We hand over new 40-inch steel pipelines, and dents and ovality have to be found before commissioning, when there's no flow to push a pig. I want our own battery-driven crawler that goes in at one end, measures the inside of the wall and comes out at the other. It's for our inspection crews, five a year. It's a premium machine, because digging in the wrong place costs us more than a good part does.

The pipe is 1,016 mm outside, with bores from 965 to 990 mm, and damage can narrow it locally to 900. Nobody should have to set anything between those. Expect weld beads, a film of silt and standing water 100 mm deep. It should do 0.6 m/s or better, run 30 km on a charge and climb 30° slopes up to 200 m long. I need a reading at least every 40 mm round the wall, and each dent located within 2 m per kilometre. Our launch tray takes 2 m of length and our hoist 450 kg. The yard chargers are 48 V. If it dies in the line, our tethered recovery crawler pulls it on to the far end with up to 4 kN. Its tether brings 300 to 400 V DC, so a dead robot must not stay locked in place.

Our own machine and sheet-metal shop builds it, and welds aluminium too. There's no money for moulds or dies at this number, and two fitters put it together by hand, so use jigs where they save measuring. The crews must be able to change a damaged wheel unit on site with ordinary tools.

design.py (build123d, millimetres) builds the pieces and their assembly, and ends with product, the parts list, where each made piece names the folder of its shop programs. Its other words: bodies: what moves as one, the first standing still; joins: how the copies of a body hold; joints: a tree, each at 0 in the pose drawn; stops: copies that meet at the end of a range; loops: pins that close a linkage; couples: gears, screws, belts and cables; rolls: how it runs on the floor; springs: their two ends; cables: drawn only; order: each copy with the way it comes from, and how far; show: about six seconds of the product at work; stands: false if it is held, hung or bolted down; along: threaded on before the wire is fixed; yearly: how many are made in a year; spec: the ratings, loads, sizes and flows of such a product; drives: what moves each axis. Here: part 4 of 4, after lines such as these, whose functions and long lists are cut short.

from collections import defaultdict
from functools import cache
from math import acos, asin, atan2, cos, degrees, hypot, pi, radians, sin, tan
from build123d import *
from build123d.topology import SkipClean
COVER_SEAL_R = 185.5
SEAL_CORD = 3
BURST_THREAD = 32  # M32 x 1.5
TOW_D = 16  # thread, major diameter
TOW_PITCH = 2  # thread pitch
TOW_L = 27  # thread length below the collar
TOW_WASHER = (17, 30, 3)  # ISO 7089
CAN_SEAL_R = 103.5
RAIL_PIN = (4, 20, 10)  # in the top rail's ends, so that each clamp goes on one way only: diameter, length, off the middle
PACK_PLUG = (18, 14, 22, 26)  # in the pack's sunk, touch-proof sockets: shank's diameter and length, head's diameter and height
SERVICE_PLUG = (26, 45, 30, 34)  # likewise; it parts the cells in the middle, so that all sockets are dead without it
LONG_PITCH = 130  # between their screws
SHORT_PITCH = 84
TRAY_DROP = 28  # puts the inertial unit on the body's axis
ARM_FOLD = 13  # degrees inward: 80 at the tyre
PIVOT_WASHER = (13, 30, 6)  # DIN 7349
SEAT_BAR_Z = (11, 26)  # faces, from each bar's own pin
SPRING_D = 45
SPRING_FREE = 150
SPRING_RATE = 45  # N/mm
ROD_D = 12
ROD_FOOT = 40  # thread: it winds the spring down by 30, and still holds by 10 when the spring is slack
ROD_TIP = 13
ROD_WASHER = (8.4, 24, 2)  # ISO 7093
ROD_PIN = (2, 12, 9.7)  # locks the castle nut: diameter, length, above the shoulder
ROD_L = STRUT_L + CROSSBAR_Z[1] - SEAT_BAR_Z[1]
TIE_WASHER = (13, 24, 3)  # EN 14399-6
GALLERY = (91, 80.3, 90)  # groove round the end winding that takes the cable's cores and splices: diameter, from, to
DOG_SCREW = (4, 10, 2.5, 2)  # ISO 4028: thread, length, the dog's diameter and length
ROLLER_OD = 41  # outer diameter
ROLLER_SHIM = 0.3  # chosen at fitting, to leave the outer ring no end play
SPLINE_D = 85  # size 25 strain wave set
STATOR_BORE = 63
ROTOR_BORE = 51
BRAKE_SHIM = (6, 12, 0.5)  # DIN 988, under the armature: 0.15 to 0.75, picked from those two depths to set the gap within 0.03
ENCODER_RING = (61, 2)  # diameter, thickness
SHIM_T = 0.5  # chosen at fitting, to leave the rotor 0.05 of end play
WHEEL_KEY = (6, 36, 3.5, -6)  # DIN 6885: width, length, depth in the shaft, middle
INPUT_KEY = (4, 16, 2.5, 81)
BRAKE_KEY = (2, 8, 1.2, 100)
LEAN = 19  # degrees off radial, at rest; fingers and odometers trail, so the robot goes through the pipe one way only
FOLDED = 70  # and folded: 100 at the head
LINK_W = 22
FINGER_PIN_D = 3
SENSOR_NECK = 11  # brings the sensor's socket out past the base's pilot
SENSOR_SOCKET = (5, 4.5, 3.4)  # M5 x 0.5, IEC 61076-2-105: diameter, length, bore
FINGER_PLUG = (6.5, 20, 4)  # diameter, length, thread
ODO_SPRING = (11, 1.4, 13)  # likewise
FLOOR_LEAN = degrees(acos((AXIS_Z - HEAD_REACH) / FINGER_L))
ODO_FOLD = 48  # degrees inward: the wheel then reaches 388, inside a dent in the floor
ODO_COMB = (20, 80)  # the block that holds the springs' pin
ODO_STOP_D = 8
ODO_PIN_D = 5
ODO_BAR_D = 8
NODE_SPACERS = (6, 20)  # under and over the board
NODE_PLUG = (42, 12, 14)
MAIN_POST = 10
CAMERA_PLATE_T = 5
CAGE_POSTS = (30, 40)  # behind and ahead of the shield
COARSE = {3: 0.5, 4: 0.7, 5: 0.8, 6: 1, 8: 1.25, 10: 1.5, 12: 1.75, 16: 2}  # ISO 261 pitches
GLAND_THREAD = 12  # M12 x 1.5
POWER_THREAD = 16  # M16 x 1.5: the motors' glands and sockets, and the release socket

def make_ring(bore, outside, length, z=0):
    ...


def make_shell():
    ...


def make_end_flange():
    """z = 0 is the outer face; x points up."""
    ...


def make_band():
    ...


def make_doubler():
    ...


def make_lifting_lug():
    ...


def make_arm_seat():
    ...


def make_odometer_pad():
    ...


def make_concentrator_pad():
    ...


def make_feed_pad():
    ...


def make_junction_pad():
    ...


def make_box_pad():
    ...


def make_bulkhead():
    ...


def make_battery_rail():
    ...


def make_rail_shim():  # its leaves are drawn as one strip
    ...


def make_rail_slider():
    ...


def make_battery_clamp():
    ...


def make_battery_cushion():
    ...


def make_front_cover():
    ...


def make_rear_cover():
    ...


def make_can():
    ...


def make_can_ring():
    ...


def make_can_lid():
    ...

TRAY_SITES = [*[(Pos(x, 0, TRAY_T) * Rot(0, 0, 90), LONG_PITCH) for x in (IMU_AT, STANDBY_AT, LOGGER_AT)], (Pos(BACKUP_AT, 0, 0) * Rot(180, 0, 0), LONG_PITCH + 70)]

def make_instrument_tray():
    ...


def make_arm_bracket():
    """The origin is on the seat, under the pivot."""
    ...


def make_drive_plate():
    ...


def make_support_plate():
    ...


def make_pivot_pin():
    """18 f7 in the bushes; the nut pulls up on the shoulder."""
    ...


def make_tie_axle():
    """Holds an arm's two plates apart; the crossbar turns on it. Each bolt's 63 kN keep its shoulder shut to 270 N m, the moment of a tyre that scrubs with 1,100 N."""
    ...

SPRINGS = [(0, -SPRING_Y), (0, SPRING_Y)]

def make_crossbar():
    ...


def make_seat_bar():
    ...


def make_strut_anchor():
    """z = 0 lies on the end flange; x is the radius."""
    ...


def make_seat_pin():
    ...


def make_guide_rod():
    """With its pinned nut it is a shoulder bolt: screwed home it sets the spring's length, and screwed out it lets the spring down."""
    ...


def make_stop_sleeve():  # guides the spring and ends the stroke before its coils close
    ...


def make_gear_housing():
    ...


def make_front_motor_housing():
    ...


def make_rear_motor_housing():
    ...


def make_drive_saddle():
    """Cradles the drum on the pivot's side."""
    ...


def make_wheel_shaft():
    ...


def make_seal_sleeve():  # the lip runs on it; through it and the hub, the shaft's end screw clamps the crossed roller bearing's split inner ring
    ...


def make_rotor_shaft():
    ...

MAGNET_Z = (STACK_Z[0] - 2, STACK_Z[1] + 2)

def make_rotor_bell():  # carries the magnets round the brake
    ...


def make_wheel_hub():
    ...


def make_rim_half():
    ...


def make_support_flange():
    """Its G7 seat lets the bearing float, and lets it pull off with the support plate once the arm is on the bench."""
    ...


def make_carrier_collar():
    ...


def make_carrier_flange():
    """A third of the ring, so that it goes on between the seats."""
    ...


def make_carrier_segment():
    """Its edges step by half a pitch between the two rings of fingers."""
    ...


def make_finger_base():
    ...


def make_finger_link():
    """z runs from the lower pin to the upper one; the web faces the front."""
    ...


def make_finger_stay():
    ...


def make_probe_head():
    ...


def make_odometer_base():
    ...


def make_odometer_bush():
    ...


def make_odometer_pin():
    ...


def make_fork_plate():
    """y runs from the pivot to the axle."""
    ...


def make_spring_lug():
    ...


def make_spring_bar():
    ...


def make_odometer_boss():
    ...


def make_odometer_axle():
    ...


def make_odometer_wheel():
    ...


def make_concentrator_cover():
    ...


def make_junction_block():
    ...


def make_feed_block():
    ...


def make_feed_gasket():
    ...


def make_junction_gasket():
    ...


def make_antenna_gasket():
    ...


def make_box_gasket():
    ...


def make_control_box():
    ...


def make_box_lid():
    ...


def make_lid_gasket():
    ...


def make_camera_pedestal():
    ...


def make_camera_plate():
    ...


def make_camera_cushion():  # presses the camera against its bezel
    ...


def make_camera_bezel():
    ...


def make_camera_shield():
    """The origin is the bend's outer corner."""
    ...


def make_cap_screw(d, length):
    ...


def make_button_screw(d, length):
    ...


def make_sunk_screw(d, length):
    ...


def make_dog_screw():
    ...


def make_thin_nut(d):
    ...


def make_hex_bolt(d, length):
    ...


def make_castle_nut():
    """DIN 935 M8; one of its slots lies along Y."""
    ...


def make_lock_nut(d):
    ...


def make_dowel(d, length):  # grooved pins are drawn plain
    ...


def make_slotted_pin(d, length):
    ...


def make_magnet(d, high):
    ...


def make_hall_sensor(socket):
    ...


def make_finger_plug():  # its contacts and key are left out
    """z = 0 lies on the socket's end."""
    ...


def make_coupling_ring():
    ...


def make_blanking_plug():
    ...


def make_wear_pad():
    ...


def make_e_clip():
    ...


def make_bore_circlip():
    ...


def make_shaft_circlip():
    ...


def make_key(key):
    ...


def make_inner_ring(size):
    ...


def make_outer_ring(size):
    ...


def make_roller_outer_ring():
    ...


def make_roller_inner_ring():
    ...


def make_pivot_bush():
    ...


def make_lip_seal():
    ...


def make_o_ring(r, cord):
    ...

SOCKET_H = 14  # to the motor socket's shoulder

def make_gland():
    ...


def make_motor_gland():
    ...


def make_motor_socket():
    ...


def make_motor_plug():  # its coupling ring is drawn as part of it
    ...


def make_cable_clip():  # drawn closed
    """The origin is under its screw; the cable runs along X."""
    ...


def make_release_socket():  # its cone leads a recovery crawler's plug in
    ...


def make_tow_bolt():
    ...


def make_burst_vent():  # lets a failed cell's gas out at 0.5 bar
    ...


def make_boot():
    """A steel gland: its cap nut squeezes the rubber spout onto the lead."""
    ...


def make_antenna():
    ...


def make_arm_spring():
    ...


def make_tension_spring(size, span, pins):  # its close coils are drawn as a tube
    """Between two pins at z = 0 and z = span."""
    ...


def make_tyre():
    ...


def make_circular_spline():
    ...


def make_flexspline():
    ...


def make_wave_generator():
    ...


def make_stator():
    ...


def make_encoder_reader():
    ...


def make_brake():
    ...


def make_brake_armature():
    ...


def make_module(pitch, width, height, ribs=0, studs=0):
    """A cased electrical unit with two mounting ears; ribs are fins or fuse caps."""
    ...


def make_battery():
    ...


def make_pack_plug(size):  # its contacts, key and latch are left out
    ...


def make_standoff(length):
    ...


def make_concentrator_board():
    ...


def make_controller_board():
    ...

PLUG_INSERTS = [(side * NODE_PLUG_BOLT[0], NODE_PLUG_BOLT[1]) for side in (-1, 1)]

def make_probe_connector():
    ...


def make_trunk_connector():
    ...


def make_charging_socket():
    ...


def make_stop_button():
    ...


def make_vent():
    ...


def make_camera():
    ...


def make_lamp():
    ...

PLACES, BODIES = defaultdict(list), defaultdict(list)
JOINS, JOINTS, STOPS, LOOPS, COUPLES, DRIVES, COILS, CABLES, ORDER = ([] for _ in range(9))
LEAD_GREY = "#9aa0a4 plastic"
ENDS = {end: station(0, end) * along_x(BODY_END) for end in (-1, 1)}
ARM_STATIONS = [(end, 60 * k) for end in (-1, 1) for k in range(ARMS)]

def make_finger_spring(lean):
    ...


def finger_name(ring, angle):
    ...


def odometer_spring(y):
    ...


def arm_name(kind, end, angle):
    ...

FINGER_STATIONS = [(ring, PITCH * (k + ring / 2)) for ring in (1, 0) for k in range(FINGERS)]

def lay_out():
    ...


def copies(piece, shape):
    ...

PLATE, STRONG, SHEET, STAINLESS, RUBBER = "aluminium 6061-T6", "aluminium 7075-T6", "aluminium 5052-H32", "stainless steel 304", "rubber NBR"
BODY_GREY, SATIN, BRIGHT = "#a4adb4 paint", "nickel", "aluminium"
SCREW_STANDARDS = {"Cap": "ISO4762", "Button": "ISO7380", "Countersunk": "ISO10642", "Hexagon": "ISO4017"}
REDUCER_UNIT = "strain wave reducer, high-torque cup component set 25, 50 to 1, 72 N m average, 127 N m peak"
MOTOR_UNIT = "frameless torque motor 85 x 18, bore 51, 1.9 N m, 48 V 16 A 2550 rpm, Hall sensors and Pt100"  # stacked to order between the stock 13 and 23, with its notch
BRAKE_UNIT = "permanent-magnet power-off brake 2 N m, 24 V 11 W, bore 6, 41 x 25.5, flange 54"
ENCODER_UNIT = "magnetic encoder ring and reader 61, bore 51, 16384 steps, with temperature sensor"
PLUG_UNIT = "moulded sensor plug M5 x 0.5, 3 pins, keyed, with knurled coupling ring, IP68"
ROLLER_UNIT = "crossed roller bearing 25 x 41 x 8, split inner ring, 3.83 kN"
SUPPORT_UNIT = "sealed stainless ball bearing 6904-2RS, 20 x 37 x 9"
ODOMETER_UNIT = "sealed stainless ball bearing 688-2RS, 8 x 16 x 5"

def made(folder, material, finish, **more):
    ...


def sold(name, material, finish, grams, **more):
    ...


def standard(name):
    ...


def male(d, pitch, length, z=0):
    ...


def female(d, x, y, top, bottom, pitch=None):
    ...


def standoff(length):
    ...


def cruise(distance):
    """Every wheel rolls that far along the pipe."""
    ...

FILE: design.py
def dent(share):
    """A dent in the upper near side of the pipe pushes arms, fingers and an odometer in."""
    return {**{arm_name("arm", end, angle): share * ARM_FOLD for end, angle in ARM_STATIONS if angle <= 60}, "odometer 1": share * ODO_FOLD,
            **{finger_name(ring, angle): share * (FOLDED - LEAN) for ring, angle in FINGER_STATIONS if angle <= 60}}


LOADS = [{"on": f"Tyre-{ARM_STATIONS.index((1, 180)) + 1}", "newtons": 3100, "way": [0, 0, 1]}, {"joint": arm_name("wheel", 1, 180), "newton_metres": 121},
         {"on": "Tow eye-1", "newtons": 4000, "way": [-1, 0, 0]}]

if __name__ == "__main__":
    lay_out()
    assembly = Compound(children=[
        *copies("Shell", make_shell()),  # Shell
        *copies("Bulkhead", make_bulkhead()),  # Bulkhead
        *copies("Battery rail", make_battery_rail()),  # Battery rail
        *copies("Band", make_band()),  # Band
        *copies("Carrier collar", make_carrier_collar()),  # Carrier collar
        *copies("Arm seat", make_arm_seat()),  # Arm seat
        *copies("Odometer pad", make_odometer_pad()),  # Odometer pad
        *copies("Concentrator pad", make_concentrator_pad()),  # Concentrator pad
        *copies("Feed pad", make_feed_pad()),  # Feed pad
        *copies("Junction pad", make_junction_pad()),  # Junction pad
        *copies("Box pad", make_box_pad()),  # Box pad
        *copies("End flange", make_end_flange()),  # End flange
        *copies("Doubler", make_doubler()),  # Doubler
        *copies("Lifting lug", make_lifting_lug()),  # Lifting lug
        *copies("Rail slider", make_rail_slider()),  # Rail slider
        *copies("Rail shim", make_rail_shim()),  # Rail shim
        *copies("Battery clamp", make_battery_clamp()),  # Battery clamp
        *copies("Battery cushion", make_battery_cushion()),  # Battery cushion
        *copies("Front cover", make_front_cover()),  # Front cover
        *copies("Rear cover", make_rear_cover()),  # Rear cover
        *copies("Can", make_can()),  # Can
        *copies("Can ring", make_can_ring()),  # Can ring
        *copies("Can lid", make_can_lid()),  # Can lid
        *copies("Instrument tray", make_instrument_tray()),  # Instrument tray
        *copies("Concentrator board", make_concentrator_board()),  # Concentrator board
        *copies("Concentrator cover", make_concentrator_cover()),  # Concentrator cover
        *copies("Feed gasket", make_feed_gasket()),  # Feed gasket
        *copies("Feed block", make_feed_block()),  # Feed block
        *copies("Junction gasket", make_junction_gasket()),  # Junction gasket
        *copies("Junction block", make_junction_block()),  # Junction block
        *copies("Antenna gasket", make_antenna_gasket()),  # Antenna gasket
        *copies("Box gasket", make_box_gasket()),  # Box gasket
        *copies("Control box", make_control_box()),  # Control box
        *copies("Controller board", make_controller_board()),  # Controller board
        *copies("Lid gasket", make_lid_gasket()),  # Lid gasket
        *copies("Box lid", make_box_lid()),  # Box lid
        *copies("Carrier flange", make_carrier_flange()),  # Carrier flange
        *copies("Carrier segment", make_carrier_segment()),  # Carrier segment
        *copies("Finger base", make_finger_base()),  # Finger base
        *copies("Finger link", make_finger_link()),  # Finger link
        *copies("Finger stay", make_finger_stay()),  # Finger stay
        *copies("Probe head", make_probe_head()),  # Probe head
        *copies("Camera pedestal", make_camera_pedestal()),  # Camera pedestal
        *copies("Camera plate", make_camera_plate()),  # Camera plate
        *copies("Camera cushion", make_camera_cushion()),  # Camera cushion
        *copies("Camera shield", make_camera_shield()),  # Camera shield
        *copies("Camera bezel", make_camera_bezel()),  # Camera bezel
        *copies("Arm bracket", make_arm_bracket()),  # Arm bracket
        *copies("Strut anchor", make_strut_anchor()),  # Strut anchor
        *copies("Seat bar", make_seat_bar()),  # Seat bar
        *copies("Crossbar", make_crossbar()),  # Crossbar
        *copies("Seat pin", make_seat_pin()),  # Seat pin
        *copies("Guide rod", make_guide_rod()),  # Guide rod
        *copies("Stop sleeve", make_stop_sleeve()),  # Stop sleeve
        *copies("Tie axle", make_tie_axle()),  # Tie axle
        *copies("Pivot pin", make_pivot_pin()),  # Pivot pin
        *copies("Drive plate", make_drive_plate()),  # Drive plate
        *copies("Support plate", make_support_plate()),  # Support plate
        *copies("Gear housing", make_gear_housing()),  # Gear housing
        *copies("Front motor housing", make_front_motor_housing()),  # Front motor housing
        *copies("Rear motor housing", make_rear_motor_housing()),  # Rear motor housing
        *copies("Drive saddle", make_drive_saddle()),  # Drive saddle
        *copies("Wheel shaft", make_wheel_shaft()),  # Wheel shaft
        *copies("Seal sleeve", make_seal_sleeve()),  # Seal sleeve
        *copies("Rotor shaft", make_rotor_shaft()),  # Rotor shaft
        *copies("Rotor bell", make_rotor_bell()),  # Rotor bell
        *copies("Wheel hub", make_wheel_hub()),  # Wheel hub
        *copies("Rim half", make_rim_half()),  # Rim half
        *copies("Support flange", make_support_flange()),  # Support flange
        *copies("Odometer base", make_odometer_base()),  # Odometer base
        *copies("Odometer bush", make_odometer_bush()),  # Odometer bush
        *copies("Odometer pin", make_odometer_pin()),  # Odometer pin
        *copies("Fork plate", make_fork_plate()),  # Fork plate
        *copies("Spring lug", make_spring_lug()),  # Spring lug
        *copies("Spring bar", make_spring_bar()),  # Spring bar
        *copies("Odometer boss", make_odometer_boss()),  # Odometer boss
        *copies("Odometer axle", make_odometer_axle()),  # Odometer axle
        *copies("Odometer wheel", make_odometer_wheel()),  # Odometer wheel
        *copies("Battery", make_battery()),  # Battery
        *copies("Plus plug", make_pack_plug(PACK_PLUG)),  # Plus plug
        *copies("Minus plug", make_pack_plug(PACK_PLUG)),  # Minus plug
        *copies("Charging plug", make_pack_plug(PACK_PLUG)),  # Charging plug
        *copies("Management plug", make_pack_plug(PACK_PLUG)),  # Management plug
        *copies("Service plug", make_pack_plug(SERVICE_PLUG)),  # Service plug
        *copies("Clamp dowel", make_dowel(*RAIL_PIN[:2])),  # Clamp dowel
        *copies("Branch fuse block", make_module(LONG_PITCH, 56, 26, ribs=8)),  # Branch fuse block
        *copies("Contactor", make_module(LONG_PITCH, 56, 28, studs=2)),  # Contactor
        *copies("Main fuse", make_module(SHORT_PITCH, 36, 22, studs=2)),  # Main fuse
        *copies("Current shunt", make_module(SHORT_PITCH, 36, 16, studs=2)),  # Current shunt
        *copies("Converter", make_module(LONG_PITCH, 56, 28, ribs=12)),  # Converter
        *copies("Brake chopper", make_module(SHORT_PITCH, 36, 26)),  # Brake chopper
        *copies("Dump resistor", make_module(SHORT_PITCH, 36, 22, ribs=8)),  # Dump resistor
        *copies("Control fuse", make_module(SHORT_PITCH, 24, 16, studs=2)),  # Control fuse
        *copies("Supply distributor", make_module(SHORT_PITCH, 36, 22, ribs=3)),  # Supply distributor
        *copies("Charge diodes", make_module(SHORT_PITCH, 36, 22)),  # Charge diodes
        *copies("Backup converter", make_module(LONG_PITCH, 32, 16)),  # Backup converter
        *copies("Burst vent", make_burst_vent()),  # Burst vent
        *copies("Release socket", make_release_socket()),  # Release socket
        *copies("Release converter", make_module(SHORT_PITCH, 36, 22)),  # Release converter
        *copies("Tow eye", make_tow_bolt()),  # Tow eye
        *copies("Washer M16", make_ring(*TOW_WASHER)),  # Washer M16
        *copies("Thin nut M16", make_thin_nut(TOW_D)),  # Thin nut M16
        *copies("Servo driver", make_module(SHORT_PITCH, 50, 22, ribs=3)),  # Servo driver
        *copies("Inertial unit", make_module(LONG_PITCH, 56, 2 * TRAY_DROP)),  # Inertial unit
        *copies("Logger", make_module(LONG_PITCH, 80, 30, ribs=10)),  # Logger
        *copies("Backup battery", make_module(TRAY_SITES[-1][1], 100, 44)),  # Backup battery
        *copies("Cover O-ring", make_o_ring(COVER_SEAL_R, SEAL_CORD)),  # Cover O-ring
        *copies("Lid O-ring", make_o_ring(CAN_SEAL_R, SEAL_CORD)),  # Lid O-ring
        *copies("Drum O-ring", make_o_ring(SPLINE_D / 2 + 0.75, 1.5)),  # Drum O-ring
        *copies("Cable gland", make_gland()),  # Cable gland
        *copies("Motor gland", make_motor_gland()),  # Motor gland
        *copies("Motor socket", make_motor_socket()),  # Motor socket
        *copies("Motor plug", make_motor_plug()),  # Motor plug
        *copies("Cable clip", make_cable_clip()),  # Cable clip
        *copies("Splice potting", make_ring(SPLINE_D - 2, GALLERY[0] - 0.1, GALLERY[2] - GALLERY[1], GALLERY[1])),  # Splice potting
        *copies("Cable boot", make_boot()),  # Cable boot
        *copies("Antenna", make_antenna()),  # Antenna
        *copies("Port plug", make_button_screw(6, 6)),  # Port plug
        *copies("Probe connector", make_probe_connector()),  # Probe connector
        *copies("Trunk connector", make_trunk_connector()),  # Trunk connector
        *copies("Finger plug", make_finger_plug()),  # Finger plug
        *copies("Coupling ring", make_coupling_ring()),  # Coupling ring
        *copies("Spacer 6", make_ring(3.2, 6, NODE_SPACERS[0])),  # Spacer 6
        *copies("Spacer 20", make_ring(3.2, 6, NODE_SPACERS[1])),  # Spacer 20
        *copies("Standoff 10", make_standoff(MAIN_POST)),  # Standoff 10
        *copies("Standoff 30", make_standoff(CAGE_POSTS[0])),  # Standoff 30
        *copies("Standoff 40", make_standoff(CAGE_POSTS[1])),  # Standoff 40
        *copies("Charging socket", make_charging_socket()),  # Charging socket
        *copies("Stop button", make_stop_button()),  # Stop button
        *copies("Vent", make_vent()),  # Vent
        *copies("Camera", make_camera()),  # Camera
        *copies("Lamp", make_lamp()),  # Lamp
        *copies("Finger pin", make_dowel(FINGER_PIN_D, LINK_W)),  # Finger pin
        *copies("Finger spring pin", make_dowel(FINGER_PIN_D, LINK_W)),  # Finger spring pin
        *copies("Finger magnet", make_magnet(10, 4)),  # Finger magnet
        *copies("Odometer magnet", make_magnet(6, 3)),  # Odometer magnet
        *copies("Hall sensor", make_hall_sensor(True)),  # Hall sensor
        *copies("Odometer sensor", make_hall_sensor(False)),  # Odometer sensor
        *copies("Blanking plug", make_blanking_plug()),  # Blanking plug
        *copies("Wear pad", make_wear_pad()),  # Wear pad
        *copies("Finger spring", make_finger_spring(LEAN)),  # Finger spring
        *copies("Finger spring stretched", make_finger_spring(FLOOR_LEAN + 0.1)),  # Finger spring stretched
        *copies("Arm spring", make_arm_spring()),  # Arm spring
        *copies("Dowel", make_dowel(6, 16)),  # Dowel
        *copies("Pivot bush", make_pivot_bush()),  # Pivot bush
        *copies("Rod bush", make_ring(ROD_D, ROD_D + 2, 15)),  # Rod bush
        *copies("E-clip", make_e_clip()),  # E-clip
        *copies("Tyre", make_tyre()),  # Tyre
        *copies("Circular spline", make_circular_spline()),  # Circular spline
        *copies("Flexspline", make_flexspline()),  # Flexspline
        *copies("Wave generator", make_wave_generator()),  # Wave generator
        *copies("Motor stator", make_stator()),  # Motor stator
        *copies("Motor rotor", make_ring(ROTOR_BORE, STATOR_BORE - 1.2, MAGNET_Z[1] - MAGNET_Z[0], MAGNET_Z[0])),  # Motor rotor
        *copies("Brake", make_brake()),  # Brake
        *copies("Brake armature", make_brake_armature()),  # Brake armature
        *copies("Encoder ring", make_ring(ROTOR_BORE, *ENCODER_RING, MAGNET_Z[1])),  # Encoder ring
        *copies("Encoder reader", make_encoder_reader()),  # Encoder reader
        *copies("Output bearing outer ring", make_roller_outer_ring()),  # Output bearing outer ring
        *copies("Output bearing inner ring", make_roller_inner_ring()),  # Output bearing inner ring
        *copies("Output bearing shim", make_ring(ROLLER_OD - 4, ROLLER_OD - 0.1, ROLLER_SHIM)),  # Output bearing shim
        *copies("Bore circlip", make_bore_circlip()),  # Bore circlip
        *copies("Shaft circlip", make_shaft_circlip()),  # Shaft circlip
        *copies("Rotor shim", make_ring(13, 15.9, SHIM_T)),  # Rotor shim
        *copies("Brake shim", make_ring(*BRAKE_SHIM)),  # Brake shim
        *copies("Stator set screw", make_dog_screw()),  # Stator set screw
        *copies("Shaft seal", make_lip_seal()),  # Shaft seal
        *copies("Bearing 6904 inner ring", make_inner_ring("6904")),  # Bearing 6904 inner ring
        *copies("Bearing 6904 outer ring", make_outer_ring("6904")),  # Bearing 6904 outer ring
        *copies("Bearing 688 inner ring", make_inner_ring("688")),  # Bearing 688 inner ring
        *copies("Bearing 688 outer ring", make_outer_ring("688")),  # Bearing 688 outer ring
        *copies("Bearing 685 inner ring", make_inner_ring("685")),  # Bearing 685 inner ring
        *copies("Bearing 685 outer ring", make_outer_ring("685")),  # Bearing 685 outer ring
        *copies("Odometer bearing inner ring", make_inner_ring("688")),  # Odometer bearing inner ring
        *copies("Odometer bearing outer ring", make_outer_ring("688")),  # Odometer bearing outer ring
        *copies("Wheel key", make_key(WHEEL_KEY)),  # Wheel key
        *copies("Input key", make_key(INPUT_KEY)),  # Input key
        *copies("Brake key", make_key(BRAKE_KEY)),  # Brake key
        *copies("Odometer spring", make_tension_spring(ODO_SPRING, odometer_spring(0)[1], (ODO_PIN_D, ODO_BAR_D - 0.2))),  # Odometer spring
        *copies("Odometer stop pin", make_dowel(ODO_STOP_D, 45)),  # Odometer stop pin
        *copies("Odometer spring pin", make_slotted_pin(ODO_PIN_D, ODO_COMB[1])),  # Odometer spring pin
        *copies("Washer M12", make_ring(*PIVOT_WASHER)),  # Washer M12
        *copies("Large washer M8", make_ring(*ROD_WASHER)),  # Large washer M8
        *copies("Lock nut M6", make_lock_nut(6)),  # Lock nut M6
        *copies("Castle nut M8", make_castle_nut()),  # Castle nut M8
        *copies("Rod pin", make_slotted_pin(*ROD_PIN[:2])),  # Rod pin
        *copies("Lock nut M12", make_lock_nut(12)),  # Lock nut M12
        *copies("Tie washer", make_ring(*TIE_WASHER)),  # Tie washer
        *copies("Hexagon screw M12x30", make_hex_bolt(12, 30)),  # Hexagon screw M12x30
        *copies("Countersunk screw M4x16", make_sunk_screw(4, 16)),  # Countersunk screw M4x16
        *copies("Button screw M3x6", make_button_screw(3, 6)),  # Button screw M3x6
        *copies("Button screw M3x8", make_button_screw(3, 8)),  # Button screw M3x8

        *copies("Button screw M3x10", make_button_screw(3, 10)),  # Button screw M3x10
        *copies("Button screw M4x10", make_button_screw(4, 10)),  # Button screw M4x10
        *copies("Button screw M4x12", make_button_screw(4, 12)),  # Button screw M4x12
        *copies("Button screw M8x16", make_button_screw(8, 16)),  # Button screw M8x16
        *copies("Cap screw M3x12", make_cap_screw(3, 12)),  # Cap screw M3x12
        *copies("Cap screw M3x25", make_cap_screw(3, 25)),  # Cap screw M3x25
        *copies("Cap screw M3x35", make_cap_screw(3, 35)),  # Cap screw M3x35
        *copies("Cap screw M4x8", make_cap_screw(4, 8)),  # Cap screw M4x8
        *copies("Cap screw M4x10", make_cap_screw(4, 10)),  # Cap screw M4x10
        *copies("Cap screw M4x14", make_cap_screw(4, 14)),  # Cap screw M4x14
        *copies("Cap screw M4x16", make_cap_screw(4, 16)),  # Cap screw M4x16
        *copies("Cap screw M4x20", make_cap_screw(4, 20)),  # Cap screw M4x20
        *copies("Cap screw M4x40", make_cap_screw(4, 40)),  # Cap screw M4x40
        *copies("Cap screw M5x12", make_cap_screw(5, 12)),  # Cap screw M5x12
        *copies("Cap screw M5x16", make_cap_screw(5, 16)),  # Cap screw M5x16
        *copies("Cap screw M6x12", make_cap_screw(6, 12)),  # Cap screw M6x12
        *copies("Cap screw M6x16", make_cap_screw(6, 16)),  # Cap screw M6x16
        *copies("Cap screw M6x20", make_cap_screw(6, 20)),  # Cap screw M6x20
        *copies("Cap screw M6x22", make_cap_screw(6, 22)),  # Cap screw M6x22
        *copies("Cap screw M6x25", make_cap_screw(6, 25)),  # Cap screw M6x25
        *copies("Cap screw M8x25", make_cap_screw(8, 25)),  # Cap screw M8x25
        *copies("Cap screw M10x25", make_cap_screw(10, 25)),  # Cap screw M10x25
    ])

product = {
    "name": "Self-propelled pipeline inspection robot",
    "yearly": 5,
    "pieces": {
        "Shell": made("shell", SHEET, BODY_GREY),
        "Bulkhead": made("bulkhead", SHEET, BODY_GREY),
        "Battery rail": made("battery_rail", PLATE, BODY_GREY),
        "Band": made("band", SHEET, BODY_GREY),
        "Carrier collar": made("carrier_collar", SHEET, BODY_GREY),
        "Arm seat": made("arm_seat", PLATE, BODY_GREY),
        "Odometer pad": made("odometer_pad", PLATE, BODY_GREY),
        "Concentrator pad": made("concentrator_pad", PLATE, BODY_GREY),
        "Feed pad": made("feed_pad", PLATE, BODY_GREY),
        "Junction pad": made("junction_pad", PLATE, BODY_GREY),
        "Box pad": made("box_pad", PLATE, BODY_GREY),
        "End flange": made("end_flange", PLATE, BODY_GREY),
        "Doubler": made("doubler", SHEET, BODY_GREY),
        "Lifting lug": made("lifting_lug", SHEET, BODY_GREY),
        "Rail slider": made("rail_slider", "PTFE", "white plastic"),
        "Rail shim": made("rail_shim", SHEET, BRIGHT),
        "Battery clamp": made("battery_clamp", SHEET, BRIGHT),
        "Battery cushion": made("battery_cushion", RUBBER, "black rubber"),
        "Front cover": made("front_cover", PLATE, BRIGHT),
        "Rear cover": made("rear_cover", PLATE, BRIGHT),
        "Can": made("can", SHEET, BRIGHT),
        "Can ring": made("can_ring", PLATE, BRIGHT),
        "Can lid": made("can_lid", PLATE, BRIGHT),
        "Instrument tray": made("instrument_tray", SHEET, BRIGHT),
        "Concentrator board": made("concentrator_board", "FR4", "green"),
        "Concentrator cover": made("concentrator_cover", SHEET, BRIGHT),
        "Feed gasket": made("feed_gasket", RUBBER, "black rubber"),
        "Feed block": made("feed_block", PLATE, SATIN),
        "Junction gasket": made("junction_gasket", RUBBER, "black rubber"),
        "Junction block": made("junction_block", PLATE, SATIN),
        "Antenna gasket": made("antenna_gasket", RUBBER, "black rubber"),
        "Box gasket": made("box_gasket", RUBBER, "black rubber"),
        "Control box": made("control_box", PLATE, BRIGHT),
        "Controller board": made("controller_board", "FR4", "green"),
        "Lid gasket": made("lid_gasket", RUBBER, "black rubber"),
        "Box lid": made("box_lid", PLATE, BRIGHT),
        "Carrier flange": made("carrier_flange", SHEET, SATIN),
        "Carrier segment": made("carrier_segment", SHEET, SATIN),
        "Finger base": made("finger_base", PLATE, SATIN),
        "Finger link": made("finger_link", STAINLESS, "stainless steel"),
        "Finger stay": made("finger_stay", STAINLESS, "stainless steel"),
        "Probe head": made("probe_head", PLATE, BRIGHT),
        "Camera pedestal": made("camera_pedestal", PLATE, BRIGHT),
        "Camera plate": made("camera_plate", SHEET, BRIGHT),
        "Camera cushion": made("camera_cushion", RUBBER, "black rubber"),
        "Camera shield": made("camera_shield", SHEET, BRIGHT),
        "Camera bezel": made("camera_bezel", SHEET, BRIGHT),
        "Arm bracket": made("arm_bracket", STRONG, SATIN),
        "Strut anchor": made("strut_anchor", STRONG, SATIN),
        "Seat bar": made("seat_bar", STRONG, SATIN, threads=[female(10, x, y, *SEAT_BAR_Z[::-1]) for x, y in SPRINGS]),
        "Crossbar": made("crossbar", STRONG, BRIGHT),
        "Seat pin": made("seat_pin", "stainless steel 420", "stainless steel"),
        "Guide rod": made("guide_rod", STAINLESS, "stainless steel", threads=[male(10, 1.5, ROD_FOOT), male(8, 1.25, ROD_TIP, ROD_L + ROD_TIP)]),
        "Stop sleeve": made("stop_sleeve", "acetal (POM)", "black plastic"),
        "Tie axle": made("tie_axle", "stainless steel 420", "stainless steel"),
        "Pivot pin": made("pivot_pin", "stainless steel 420", "stainless steel"),
        "Drive plate": made("drive_plate", "alloy steel 42CrMo4", "nickel"),
        "Support plate": made("support_plate", "structural steel S355", "nickel"),
        "Gear housing": made("gear_housing", PLATE, SATIN),
        "Front motor housing": made("front_motor_housing", PLATE, SATIN),
        "Rear motor housing": made("rear_motor_housing", PLATE, SATIN),
        "Drive saddle": made("drive_saddle", PLATE, SATIN),
        "Wheel shaft": made("wheel_shaft", "alloy steel 42CrMo4", "blackened steel"),
        "Seal sleeve": made("seal_sleeve", "stainless steel 420", "stainless steel"),
        "Rotor shaft": made("rotor_shaft", "steel C45", "blackened steel"),
        "Rotor bell": made("rotor_bell", "steel C45", "blackened steel"),
        "Wheel hub": made("wheel_hub", STRONG, BODY_GREY),
        "Rim half": made("rim_half", "aluminium 6063-T6", BODY_GREY),
        "Support flange": made("support_flange", PLATE, SATIN),
        "Odometer base": made("odometer_base", PLATE, SATIN),
        "Odometer bush": made("odometer_bush", "acetal (POM)", "white plastic"),
        "Odometer pin": made("odometer_pin", STAINLESS, "stainless steel"),
        "Fork plate": made("fork_plate", PLATE, BRIGHT),
        "Spring lug": made("spring_lug", STAINLESS, "stainless steel"),
        "Spring bar": made("spring_bar", STAINLESS, "stainless steel"),
        "Odometer boss": made("odometer_boss", PLATE, BRIGHT),
        "Odometer axle": made("odometer_axle", STAINLESS, "stainless steel"),
        "Odometer wheel": made("odometer_wheel", "stainless steel 420", "stainless steel"),
        "Battery": sold("lithium-ion battery 48 V 400 Ah with management board, protection, thermistors, fused charging port, sunk touch-proof sockets, service disconnect and two recessed handles", "lithium cells in an aluminium case", "dark blue paint", 98000),
        "Plus plug": sold("touch-proof latching angle plug 250 A for 50 mm2, keyed for plus", "PA6", "orange plastic", 45),
        "Minus plug": sold("touch-proof latching angle plug 250 A for 50 mm2, keyed for minus", "PA6", "black plastic", 45),
        "Charging plug": sold("touch-proof keyed latching plug, 2 poles of 50 A", "PA6", "grey plastic", 25),
        "Management plug": sold("keyed latching signal plug, 4 poles", "PA6", "black plastic", 15),
        "Service plug": sold("touch-proof latching service disconnect plug with 300 A 80 V fuse link", "PA6", "orange plastic", 110),
        "Clamp dowel": standard("ISO2338 4x20"),
        "Branch fuse block": sold("fuse block 58 V, 8 ways of 25 A, with return bar", "PBT", "black plastic", 260),
        "Contactor": sold("DC contactor 80 V 350 A with precharge relay, coil 24 V", "PBT", "black plastic", 520),
        "Main fuse": sold("bolt-down fuse 200 A 80 V in holder", "PBT", "red plastic", 110),
        "Current shunt": sold("current shunt 400 A 50 mV", "brass", "brass", 160),
        "Converter": sold("DC-DC converter 48 V to 24 V 240 W, remote enable, output limited to 10 A", "aluminium", "black paint", 420),
        "Backup converter": sold("DC-DC brick converter 48 V to 24 V 240 W, trimmed to 23 V, remote enable", "aluminium", "black paint", 130),
        "Control fuse": sold("bolt-down fuse 10 A 80 V in holder", "PBT", "red plastic", 45),
        "Supply distributor": sold("redundancy module 24 V 10 A, three diode inputs, three electronic fuses", "PBT", "black plastic", 90),
        "Charge diodes": sold("dual ideal diode module 80 V 60 A", "aluminium", "black paint", 100),
        "Burst vent": sold("burst disc plug M32 x 1.5 with O-ring, bore 25, 0.5 bar", "aluminium", "aluminium", 25, threads=[male(BURST_THREAD, 1.5, 10)]),
        "Release socket": sold("push-on wet-mate bulkhead socket M16 x 1.5 with lead-in cone, 2 poles and earth, 600 V 5 A, sealed when open", "brass", "nickel", 55, threads=[male(POWER_THREAD, 1.5, 11)]),
        "Release converter": sold("isolated DC-DC brick converter, cased, 24 V 240 W from 160 to 420 V", "aluminium", "black paint", 120),
        "Tow eye": sold("eye bolt DIN580 M16, 700 kg, stainless A2", "stainless steel 304", "stainless steel", 273, threads=[male(TOW_D, TOW_PITCH, TOW_L)]),
        "Washer M16": standard("ISO7089 M16"),
        "Thin nut M16": standard("ISO4035 M16"),
        "Brake chopper": sold("shunt regulator 56 V 30 A", "aluminium", "black paint", 130),
        "Dump resistor": sold("aluminium-housed braking resistor 3.3 ohm for short surges", "aluminium", "brass", 140),
        "Servo driver": sold("servo driver 48 V, 25 A, 70 A peak, with encoder input, brake output, brake release, direction limit and torque-off inputs and CAN", "aluminium", "black paint", 150),
        "Inertial unit": sold("inertial measurement unit 24 V 5 W", "aluminium", "orange paint", 450),
        "Logger": sold("video and data logger with radio, CAN and three isolated RS-485 inputs, 24 V 15 W", "aluminium", "black paint", 380),
        "Backup battery": sold("lithium-ion battery 48 V 5 Ah with fuse, protection and thermistor", "lithium cells in an ABS case", "blue plastic", 1400),
        "Cover O-ring": {"bought": "ORING 368x3"},
        "Lid O-ring": {"bought": "ORING 204x3"},
        "Drum O-ring": {"bought": "ORING 85x1.5"},
        "Cable gland": sold("brass cable gland M12 x 1.5, cable 3 to 6.5 mm, IP68", "brass", "nickel", 15, threads=[male(GLAND_THREAD, 1.5, 6)]),
        "Motor gland": sold("brass cable gland M16 x 1.5, cable 4.5 to 10 mm, IP68", "brass", "nickel", 30, threads=[male(POWER_THREAD, 1.5, 5)]),
        "Motor socket": sold("keyed hybrid bulkhead socket M16 x 1.5, 3 poles of 30 A and 15 for signals, IP68", "brass", "nickel", 45, threads=[male(POWER_THREAD, 1.5, 14), male(18, 1, 8, SOCKET_H + 8)]),
        "Motor plug": sold("keyed hybrid angle plug, moulded on, with coupling ring M18 x 1, 30 A, IP68", "brass", "nickel", 35, threads=[female(18, 0, 0, 0, 10, 1)]),
        "Cable clip": sold("nylon P-clip 9 mm, 10 wide, M4", "PA6", LEAD_GREY, 0.8),
        "Splice potting": sold("heat-conducting epoxy potting resin, 155 C", "epoxy", "black plastic", 14),
        "Cable boot": sold("stainless cable gland M6 with O-ring, cap nut and NBR sealing spout, cable 2 to 3.2 mm, IP68", "stainless steel 304", "black plastic", 4, threads=[male(6, 1, 6)]),
        "Antenna": sold("sealed stub antenna 2.4 GHz with M6 stud", "PA6", "black plastic", 2, threads=[male(6, 1, 6)]),
        "Port plug": sold("sealing plug M6 x 6, button head with captive NBR ring", "stainless steel 304", "stainless steel", 2.4, threads=[male(6, 1, 6)]),
        "Probe connector": sold("sealed board connector, 24 poles, with four keyed plugs and two M3 inserts", "PBT", "black plastic", 12, threads=[female(3, x, y, NODE_PLUG[2], NODE_PLUG[2] - 6) for x, y in PLUG_INSERTS]),
        "Trunk connector": sold("sealed angled board connector M8 A, 4 pins, with moulded plug, IP68", "PBT", "black plastic", 7),
        "Finger plug": sold(PLUG_UNIT, "TPU", "black plastic", 1.2),
        "Coupling ring": sold(PLUG_UNIT, "brass", "nickel", 1, threads=[female(SENSOR_SOCKET[0], 0, 0, -FINGER_PLUG[2], 0, 0.5)]),
        "Spacer 6": sold("spacer sleeve 3.2 x 6 x 6", "aluminium", "aluminium", 0.3),
        "Spacer 20": sold("spacer sleeve 3.2 x 6 x 20", "aluminium", "aluminium", 1.1),
        "Standoff 10": standoff(MAIN_POST),
        "Standoff 30": standoff(CAGE_POSTS[0]),
        "Standoff 40": standoff(CAGE_POSTS[1]),
        "Charging socket": sold("charging socket 60 V 40 A, IP68, M24 x 1.5", "aluminium", "nickel", 95, threads=[male(24, 1.5, 18)]),
        "Stop button": sold("latching two-pole stop button 24 V 2 A, IP67, M16 x 1", "aluminium", "black paint", 14, threads=[male(16, 1, 10)]),
        "Vent": sold("membrane vent plug M12 x 1.5, IP68", "stainless steel", "stainless steel", 18, threads=[male(12, 1.5, 8)]),
        "Camera": sold("sealed camera 24 V 4 W with lamp outputs, IP68", "aluminium", "black paint", 210),
        "Lamp": sold("sealed LED spot 24 V 1 W with M6 stud", "aluminium", "aluminium", 14, threads=[male(6, 1, CAMERA_PLATE_T)]),
        "Finger pin": sold("centre-grooved pin ISO 8742 3 x 22, hardened", "stainless steel 420", "stainless steel", 1.3),
        "Finger spring pin": sold("grooved pin ISO 8740 3 x 22", "stainless steel 303", "stainless steel", 1.3),
        "Finger magnet": {"bought": "MAGNET 10x4"},
        "Odometer magnet": sold("neodymium disc magnet 6 x 3, magnetised across its diameter", "neodymium", "nickel", 0.6),
        "Hall sensor": sold("potted two-axis Hall angle sensor 10 x 8 with M5 socket on a neck, 3.3 V", "epoxy", "black plastic", 2, threads=[male(SENSOR_SOCKET[0], 0.5, SENSOR_SOCKET[1], -SENSOR_NECK)]),
        "Odometer sensor": sold("potted two-axis Hall angle sensor 10 x 8 with lead, 3.3 V", "epoxy", "black plastic", 1.2),
        "Blanking plug": sold("sealing plug 10 x 8", "PA6", "#b8b8b8 plastic", 0.6),
        "Wear pad": sold("zirconia wear tile 19 x 9 x 3", "ceramic", "#8c8c8c plastic", 3),
        "Finger spring": sold("tension spring, wire 1.2, outside 7, free length 112, 1.8 N/mm", "spring steel", "blackened steel", 10),
        "Finger spring stretched": sold("tension spring, wire 1.2, outside 7, free length 112, 1.8 N/mm, under a finger on the floor", "spring steel", "blackened steel", 10),
        "Arm spring": sold(f"rectangular-wire compression spring, outside {SPRING_D}, free length {SPRING_FREE}, {SPRING_RATE} N/mm, ends ground", "spring steel", "#a3101c paint", 740),
        "Dowel": standard("ISO2338 6x16"),
        "Pivot bush": sold("flanged composite bush 18 x 20 x 12, flange 26", "steel with bronze and PTFE lining", "tin-plated steel", 7),
        "Rod bush": sold("wrapped composite bush 12 x 14 x 15", "steel with bronze and PTFE lining", "tin-plated steel", 4.6),
        "E-clip": standard("DIN6799 8"),
        "Tyre": sold("solid elastic rubber tyre 262 x 56, wire-reinforced base for a 172 split rim, 400 kg at 4 km/h", "rubber", "black rubber", 1660),
        "Circular spline": sold(REDUCER_UNIT, "cast iron", "grey steel", 210),
        "Flexspline": sold(REDUCER_UNIT, "alloy steel", "bright steel", 84),
        "Wave generator": sold(REDUCER_UNIT, "bearing steel", "bright steel", 126),
        "Motor stator": sold(MOTOR_UNIT, "laminated silicon steel, copper", "copper", 410),
        "Motor rotor": sold(MOTOR_UNIT, "steel ring with neodymium magnets", "nickel", 155),
        "Brake": sold(BRAKE_UNIT, "mild steel S235", "zinc steel", 160),
        "Brake armature": sold(BRAKE_UNIT, "mild steel S235", "zinc steel", 55),
        "Encoder ring": sold(ENCODER_UNIT, "steel", "blackened steel", 14),
        "Encoder reader": sold(ENCODER_UNIT, "epoxy", "green plastic", 1),
        "Output bearing outer ring": sold(ROLLER_UNIT, "bearing steel", "ground steel", 29),
        "Output bearing inner ring": sold(ROLLER_UNIT, "bearing steel", "ground steel", 21),
        "Output bearing shim": sold("shim ring 37 x 40.9 x 0.3", "spring steel", "steel", 0.6),
        "Bore circlip": sold("bore circlip DIN 472 41 x 1.75, groove 43.5 x 1.85", "spring steel", "blackened spring steel", 5.3),
        "Shaft circlip": sold("shaft circlip DIN 471 11 x 1, groove 10.5 x 1.1", "spring steel", "blackened spring steel", 0.5),
        "Rotor shim": sold("shim ring 13 x 15.9 x 0.5", "spring steel", "steel", 0.3),
        "Brake shim": sold("shim ring 6 x 12 x 0.5, steel, DIN 988", "spring steel", "steel", 0.3),
        "Stator set screw": sold("set screw with dog point ISO 4028 M4 x 10, precoated with thread sealant", "stainless steel 304", "stainless steel", 0.7, threads=[male(4, COARSE[4], DOG_SCREW[1] - DOG_SCREW[3])]),
        "Shaft seal": sold("rotary shaft seal 30 x 42 x 7, type A, nbr", "rubber", "black rubber", 9),
        "Bearing 6904 inner ring": sold(SUPPORT_UNIT, "stainless bearing steel", "stainless steel", 12),
        "Bearing 6904 outer ring": sold(SUPPORT_UNIT, "stainless bearing steel", "stainless steel", 25),
        "Odometer bearing inner ring": sold(ODOMETER_UNIT, "stainless bearing steel", "stainless steel", 1.2),
        "Odometer bearing outer ring": sold(ODOMETER_UNIT, "stainless bearing steel", "stainless steel", 2.8),
        "Bearing 688 inner ring": {"bought": "BEARING 688"},
        "Bearing 688 outer ring": {"bought": "BEARING 688"},
        "Bearing 685 inner ring": {"bought": "BEARING 685"},
        "Bearing 685 outer ring": {"bought": "BEARING 685"},
        "Wheel key": sold("parallel key DIN6885 A 6 x 6 x 36, steel C45", "steel C45", "steel", 9.8),
        "Input key": sold("parallel key DIN6885 A 4 x 4 x 16, steel C45", "steel C45", "steel", 1.9),
        "Brake key": sold("parallel key DIN6885 A 2 x 2 x 8, steel C45", "steel C45", "steel", 0.24),
        "Odometer spring": sold("tension spring, wire 1.4, outside 11, free length 95, 0.9 N/mm", "spring steel", "blackened steel", 18),
        "Odometer stop pin": sold("grooved pin ISO 8740 8 x 45", "stainless steel 303", "stainless steel", 18),
        "Odometer spring pin": sold("slotted pin ISO 8752 5 x 80", "stainless spring steel 301", "stainless steel", 7.5),
        "Washer M12": sold("heavy washer DIN 7349 M12, 30 x 6", "stainless steel 304", "stainless steel", 27),
        "Large washer M8": sold("large washer ISO7093 M8, 24 x 2", "mild steel S235", "zinc steel", 6.2),
        "Lock nut M6": standard("ISO7040 M6"),
        "Castle nut M8": sold("castle nut DIN 935 M8", "stainless steel 304", "stainless steel", 7, threads=[female(8, 0, 0, 0, 6.5)]),
        "Rod pin": sold("slotted pin ISO 8752 2 x 12", "stainless spring steel 301", "stainless steel", 0.2),
        "Tie washer": sold("hardened washer EN 14399-6 M12, 24 x 3", "steel C45", "zinc steel", 7),
        "Lock nut M12": standard("ISO7040 M12"),
        # Cap screws are class 12.9 and the others 10.9, in zinc flake. Those without a lock nut are set with thread locker, which also seals the gear housing's through holes.
        **{piece: standard(f"{SCREW_STANDARDS[piece.split()[0]]} {piece.split()[-1]}") for piece in PLACES if " screw M" in piece},
    },
    "bodies": BODIES,
    "joins": JOINS,
    # It runs from launcher to receiver. Backing would wedge the trailing fingers and odometers: every driver's reverse limit input is wired active, and the brakes close at each halt.
    "joints": JOINTS,
    "stops": STOPS,
    "loops": LOOPS,
    "couples": COUPLES,
    "drives": DRIVES,
    "springs": COILS,
    # 48 V, 145 A rated, 260 A peak, on 50 mm2: battery with its 300 A service plug, touch-proof plugs, 200 A main fuse, contactor, two fuse blocks; the return passes the shunt.
    # 48 V, 12 A rated, 22 A peak, on 2 x 2.5 mm2: a 25 A way to each of the twelve servo drivers and the chopper.
    # 48 V, 4.5 A on 1.5 mm2: from ahead of the contactor through the 10 A control fuse to the converter.
    # Braking charges the battery; the chopper and its resistor take only the surge when the contactor opens. Charging: 40 A on 6 mm2, through the charge diodes.
    # 24 V, 8 A of 10: the distributor takes it from the converter, or if that fails from the backup battery's own converter. Its 5 A fuses give 3.4 A on 1 mm2 to each end's drivers and brakes;
    # 1.3 A go through the controller's 2 A fuse to the contactor's coil, logger, inertial unit, camera and lamps, and through 0.2 A each to the concentrators.
    # 400 V DC, 0.7 A on the line's 2.5 mm2: 300 V are left after 10 km, and the release converter makes 24 V, 8 A from anything over 160, for the distributor and the drivers' brake release inputs.
    # 3.3 V: made on the controller and on each concentrator, for their chips and the Hall sensors. Each odometer has its own current limiter (50 to 100 mA), so three shorted leads leave the 0.5 A rail up.
    # Each motor (16 A rated, 29 A peak), with brake, encoder, Hall sensors and Pt100: one screened hybrid cable of 3 x 1.5 and 15 x 0.14 mm2 ETFE cores,
    # plugged in at the arm's seat, to its driver, which has the brake output.
    # CAN stays inside the body, as one line through drivers and controller that is ended at the last driver of each end.
    # Stop button, also the main switch: one pole breaks the contactor's coil and the drivers' torque-off loop, the other the converters' enable; the brakes then close.
    # Finger sensors: 32 leads to each concentrator, and its own RS-485 trunk (240 of 1,000 kbit/s for a scan every 2 mm) through a feed block and the controller board to the logger.
    # Odometer sensors: one lead each through the junction block to the controller. Shunt: a sense pair to the controller.
    # Camera, inertial unit and antenna: to the logger, which takes the run command by radio and shares the controller's bus. The camera feeds the lamps.
    # Ties, lugs, the plugs inside the body and the 300 of slack that lets each cover and lid come off are left out
    "cables": CABLES,
    "order": ORDER,  # the guide rods wind the arms' springs down, turn about; the springs go in at their fitted length
    "rolls": {"along": [-1, 0, 0], "wheels": [[arm_name("wheel", end, 180), f"Tyre-{ARM_STATIONS.index((end, 180)) + 1}"] for end in ENDS]},
    "stands": False,  # the pipe's wall holds it upright
    "show": [{"move": {**cruise(distance), **dent(share)}, "seconds": seconds, "steady": True}
             for distance, share, seconds in ((200, 0, 1), (300, 0.9, 0.5), (500, 0.9, 1), (600, 0, 0.5), (800, 0, 1))],
    "spec": {"grams": 330000, "volts": 48, "loads": LOADS},
}
